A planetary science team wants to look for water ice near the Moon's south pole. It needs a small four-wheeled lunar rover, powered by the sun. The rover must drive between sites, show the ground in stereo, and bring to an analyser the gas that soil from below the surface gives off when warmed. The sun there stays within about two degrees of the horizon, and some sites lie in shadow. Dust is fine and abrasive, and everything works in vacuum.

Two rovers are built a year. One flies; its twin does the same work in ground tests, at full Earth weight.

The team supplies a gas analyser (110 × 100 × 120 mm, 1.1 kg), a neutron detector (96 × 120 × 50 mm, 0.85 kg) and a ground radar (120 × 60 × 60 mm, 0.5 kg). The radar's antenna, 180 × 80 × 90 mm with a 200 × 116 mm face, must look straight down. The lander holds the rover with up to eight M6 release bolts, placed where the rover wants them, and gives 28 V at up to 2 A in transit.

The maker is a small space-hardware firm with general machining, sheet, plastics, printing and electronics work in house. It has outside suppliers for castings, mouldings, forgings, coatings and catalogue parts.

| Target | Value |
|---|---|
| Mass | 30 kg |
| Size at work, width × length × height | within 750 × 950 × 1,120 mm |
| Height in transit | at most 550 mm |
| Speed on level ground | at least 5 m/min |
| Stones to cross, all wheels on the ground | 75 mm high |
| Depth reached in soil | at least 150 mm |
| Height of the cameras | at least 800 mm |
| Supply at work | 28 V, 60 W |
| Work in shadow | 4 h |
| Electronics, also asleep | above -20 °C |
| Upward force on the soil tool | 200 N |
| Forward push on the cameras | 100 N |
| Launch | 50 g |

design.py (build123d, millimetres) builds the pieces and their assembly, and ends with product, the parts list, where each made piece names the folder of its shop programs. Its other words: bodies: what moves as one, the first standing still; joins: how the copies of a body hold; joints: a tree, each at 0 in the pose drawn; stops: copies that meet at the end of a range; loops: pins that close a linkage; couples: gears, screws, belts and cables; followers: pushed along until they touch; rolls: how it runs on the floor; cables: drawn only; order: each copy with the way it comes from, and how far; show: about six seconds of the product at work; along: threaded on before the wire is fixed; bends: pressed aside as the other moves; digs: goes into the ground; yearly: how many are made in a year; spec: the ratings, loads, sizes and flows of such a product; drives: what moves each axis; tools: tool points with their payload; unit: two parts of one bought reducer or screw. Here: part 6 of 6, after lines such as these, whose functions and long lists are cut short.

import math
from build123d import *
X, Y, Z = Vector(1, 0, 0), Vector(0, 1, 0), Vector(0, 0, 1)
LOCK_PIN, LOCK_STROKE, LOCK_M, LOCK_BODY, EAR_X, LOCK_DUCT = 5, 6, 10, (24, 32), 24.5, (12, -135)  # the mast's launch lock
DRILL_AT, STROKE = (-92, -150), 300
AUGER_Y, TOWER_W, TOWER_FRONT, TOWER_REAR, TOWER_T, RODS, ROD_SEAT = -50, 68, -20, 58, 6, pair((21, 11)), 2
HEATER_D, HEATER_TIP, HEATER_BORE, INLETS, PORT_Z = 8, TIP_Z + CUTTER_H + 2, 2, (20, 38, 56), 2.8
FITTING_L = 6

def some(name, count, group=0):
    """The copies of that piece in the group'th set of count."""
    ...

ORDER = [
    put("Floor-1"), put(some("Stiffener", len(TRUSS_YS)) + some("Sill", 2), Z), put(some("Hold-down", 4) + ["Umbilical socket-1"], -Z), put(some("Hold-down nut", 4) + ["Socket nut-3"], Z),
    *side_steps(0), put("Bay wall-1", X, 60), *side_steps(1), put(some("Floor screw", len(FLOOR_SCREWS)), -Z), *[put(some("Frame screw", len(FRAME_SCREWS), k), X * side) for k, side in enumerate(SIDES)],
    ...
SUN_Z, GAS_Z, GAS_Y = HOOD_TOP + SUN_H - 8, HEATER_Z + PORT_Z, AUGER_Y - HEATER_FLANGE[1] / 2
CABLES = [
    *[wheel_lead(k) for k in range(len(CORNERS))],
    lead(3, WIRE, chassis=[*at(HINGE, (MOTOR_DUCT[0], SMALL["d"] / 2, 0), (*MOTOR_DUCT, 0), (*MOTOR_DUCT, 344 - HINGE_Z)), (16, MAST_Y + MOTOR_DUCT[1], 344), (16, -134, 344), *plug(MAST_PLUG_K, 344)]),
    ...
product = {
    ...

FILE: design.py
    # Rails
    #   Panels: 38 V at 28 deg C, 1.5 A each, through their diodes to the charger board's converter, which gives up to 1.8 A, to 28.6 V, to the power board.
    #     It holds the strings at their knee, which it works out from the thermistor in the warmer panel's terminal: 39 V at 0 deg C, 36 V at 28, 29.4 V at 90, 28.7 V at 107.
    #   Umbilical: the lander's 28 V, limited to 2 A, through a diode to the battery, and RS-485. A link in the lander's half holds the main switch open, so the rover
    #     sleeps in transit with its battery kept charged and its heaters alive; it starts when the lander opens the link for a check, or when the umbilical parts.
    #   Battery: 7S4P, 21 to 29 V, 3 A at work and 9.5 A for seconds, through its protection, the power board's 10 A fuse and shunt, the safing plug and the main switch. Charger and umbilical
    #     join it ahead of the safing plug, so with that plug out every rail below is dead. The computer reads its volts and current. The protection has a lead to each link
    #     strap and to its thermistor, and switches the foil heater, 0.36 A; on its washers and under its blanket the pack loses 3 W at 0 deg C.
    #   Survival heaters: the battery's volts, 1.4 A, through a 3 A fuse between the safing plug and the main switch, so they work while the rover sleeps. Their own thermostats
    #     switch on at 0 deg C and off at 10, at which the radiator sheds 36 W of the 40 they give at 28 V, to keep the roof and the units on it above -20. At 21 V they give 22.5 W, too little asleep.
    #   Motor bus: the battery's volts, 5.6 A when driving or 4.2 A when standing, through the power board's switch and a fuse for each driver board (7 A, 5 A). The loop plug, or on
    #     the ground a stop button's lead in its place, shuts the stop loop. That loop and the computer's watchdog each open the switch, which cuts every drive and the heating rod.
    #   Instruments: the battery's volts, 1.1 A, through a 2 A fuse and a switch for each that the computer works, with RS-485, to the neutron detector and on to the gas analyser and the radar.
    #     Each has two supply cores of its own; those of the next ones pass on in the plug.
    #     The analyser heats its own inlet and transfer line.
    #   Logic: 5 V, 4.2 A of 5, from the power board's converter to the computer, which passes it on to what hangs on it. Each driver board makes its own 5 V, 0.1 A.
    #   Parked with instruments and motor bus off, the rover takes 23 W at the most, to which the survival heaters add about 10 W on average; one lit panel gives 50 W at 28 deg C and 41 W at 107.
    # Loads, each on a cable of its own
    #   Four wheel motors with their Hall sensors, 0.7 A and 1.4 A peak: channels 1 to 4 of the wheel board, whose bridges bear 2.5 A.
    #   Mast motor 0.3 A peak, drill motor 1.8 A, heating rod 0.7 A, feed motor 0.4 A, the motors with their Hall sensors: channels 1 to 4 of the mechanism board.
    #   Both pin pullers side by side, 2 A for 0.1 s either way: the third half bridge of the heating rod's channel, on the same plug.
    #   Each motor's heater, 0.07 A: the motor bus through a switch on the driver board, which the computer works, and a 0.25 A fuse of its own, in the motor's cable.
    #   While the heating rod works, the computer leaves only the gas analyser on, keeps the motors' heaters off and holds the rod to 16 W.
    #   No brake has a coil: those of the wheels and the mast are magnetic detents, which hold without power.
    #   Mast switches, the drill's end switches and the load cell: sensor headers 1 to 3 of the mechanism board. Rocker angle: sensor header 1 of the wheel board.
    #   Cameras, sun sensor, inertial unit and radios: the computer's socket. Lamp: a mast camera's strobe output. Antennas: coaxial leads to the radios and the radar.
    #     The mast's four leads and the sun sensor's have plugs 4 across, which pass their bushes, so mast and hood come off without a cut.
    "cables": CABLES,
    "order": ORDER,
    "show": [{"move": {"mast": 90}, "seconds": 0.8}, {"move": {"mast lock": LOCK_STROKE, "drill lock": LOCK_STROKE}, "seconds": 0.2}, {"move": {"mast lock": 0, "drill lock": 0}, "seconds": 0.2},
             {"move": {"mast": 0}, "seconds": 1}, {"move": {"roll": 500}, "seconds": 1.8, "steady": True},
             {"move": {"carriage": STROKE, "auger": 1080}, "seconds": 1.6, "steady": True}, {"move": {"carriage": 0, "auger": 0}, "seconds": 1}],
    "spec": {"size": [660, 826, 1005], "grams": 30000, "volts": 28, "watts": 60,
             "hot": {"Heating rod-1": 150, "Battery heater-1": 30, **{name: 30 for name in some("Survival heater", 2)}},
             "loads": [{"on": "Auger-1", "newtons": 200, "way": list(Z)}, {"on": "Camera head-1", "newtons": 100, "way": list(-Y)}],
             "flows": [{"of": "gas", "bar": 0.05, "bore": 0.8, "in": [DRILL_AT[0] + HEATER_D / 2 - 1, DRILL_AT[1] + AUGER_Y, HEATER_TIP + INLETS[0]],
                        "out": [DRILL_AT[0], DRILL_AT[1] + GAS_Y - FITTING_L + 1, GAS_Z]}]},
}
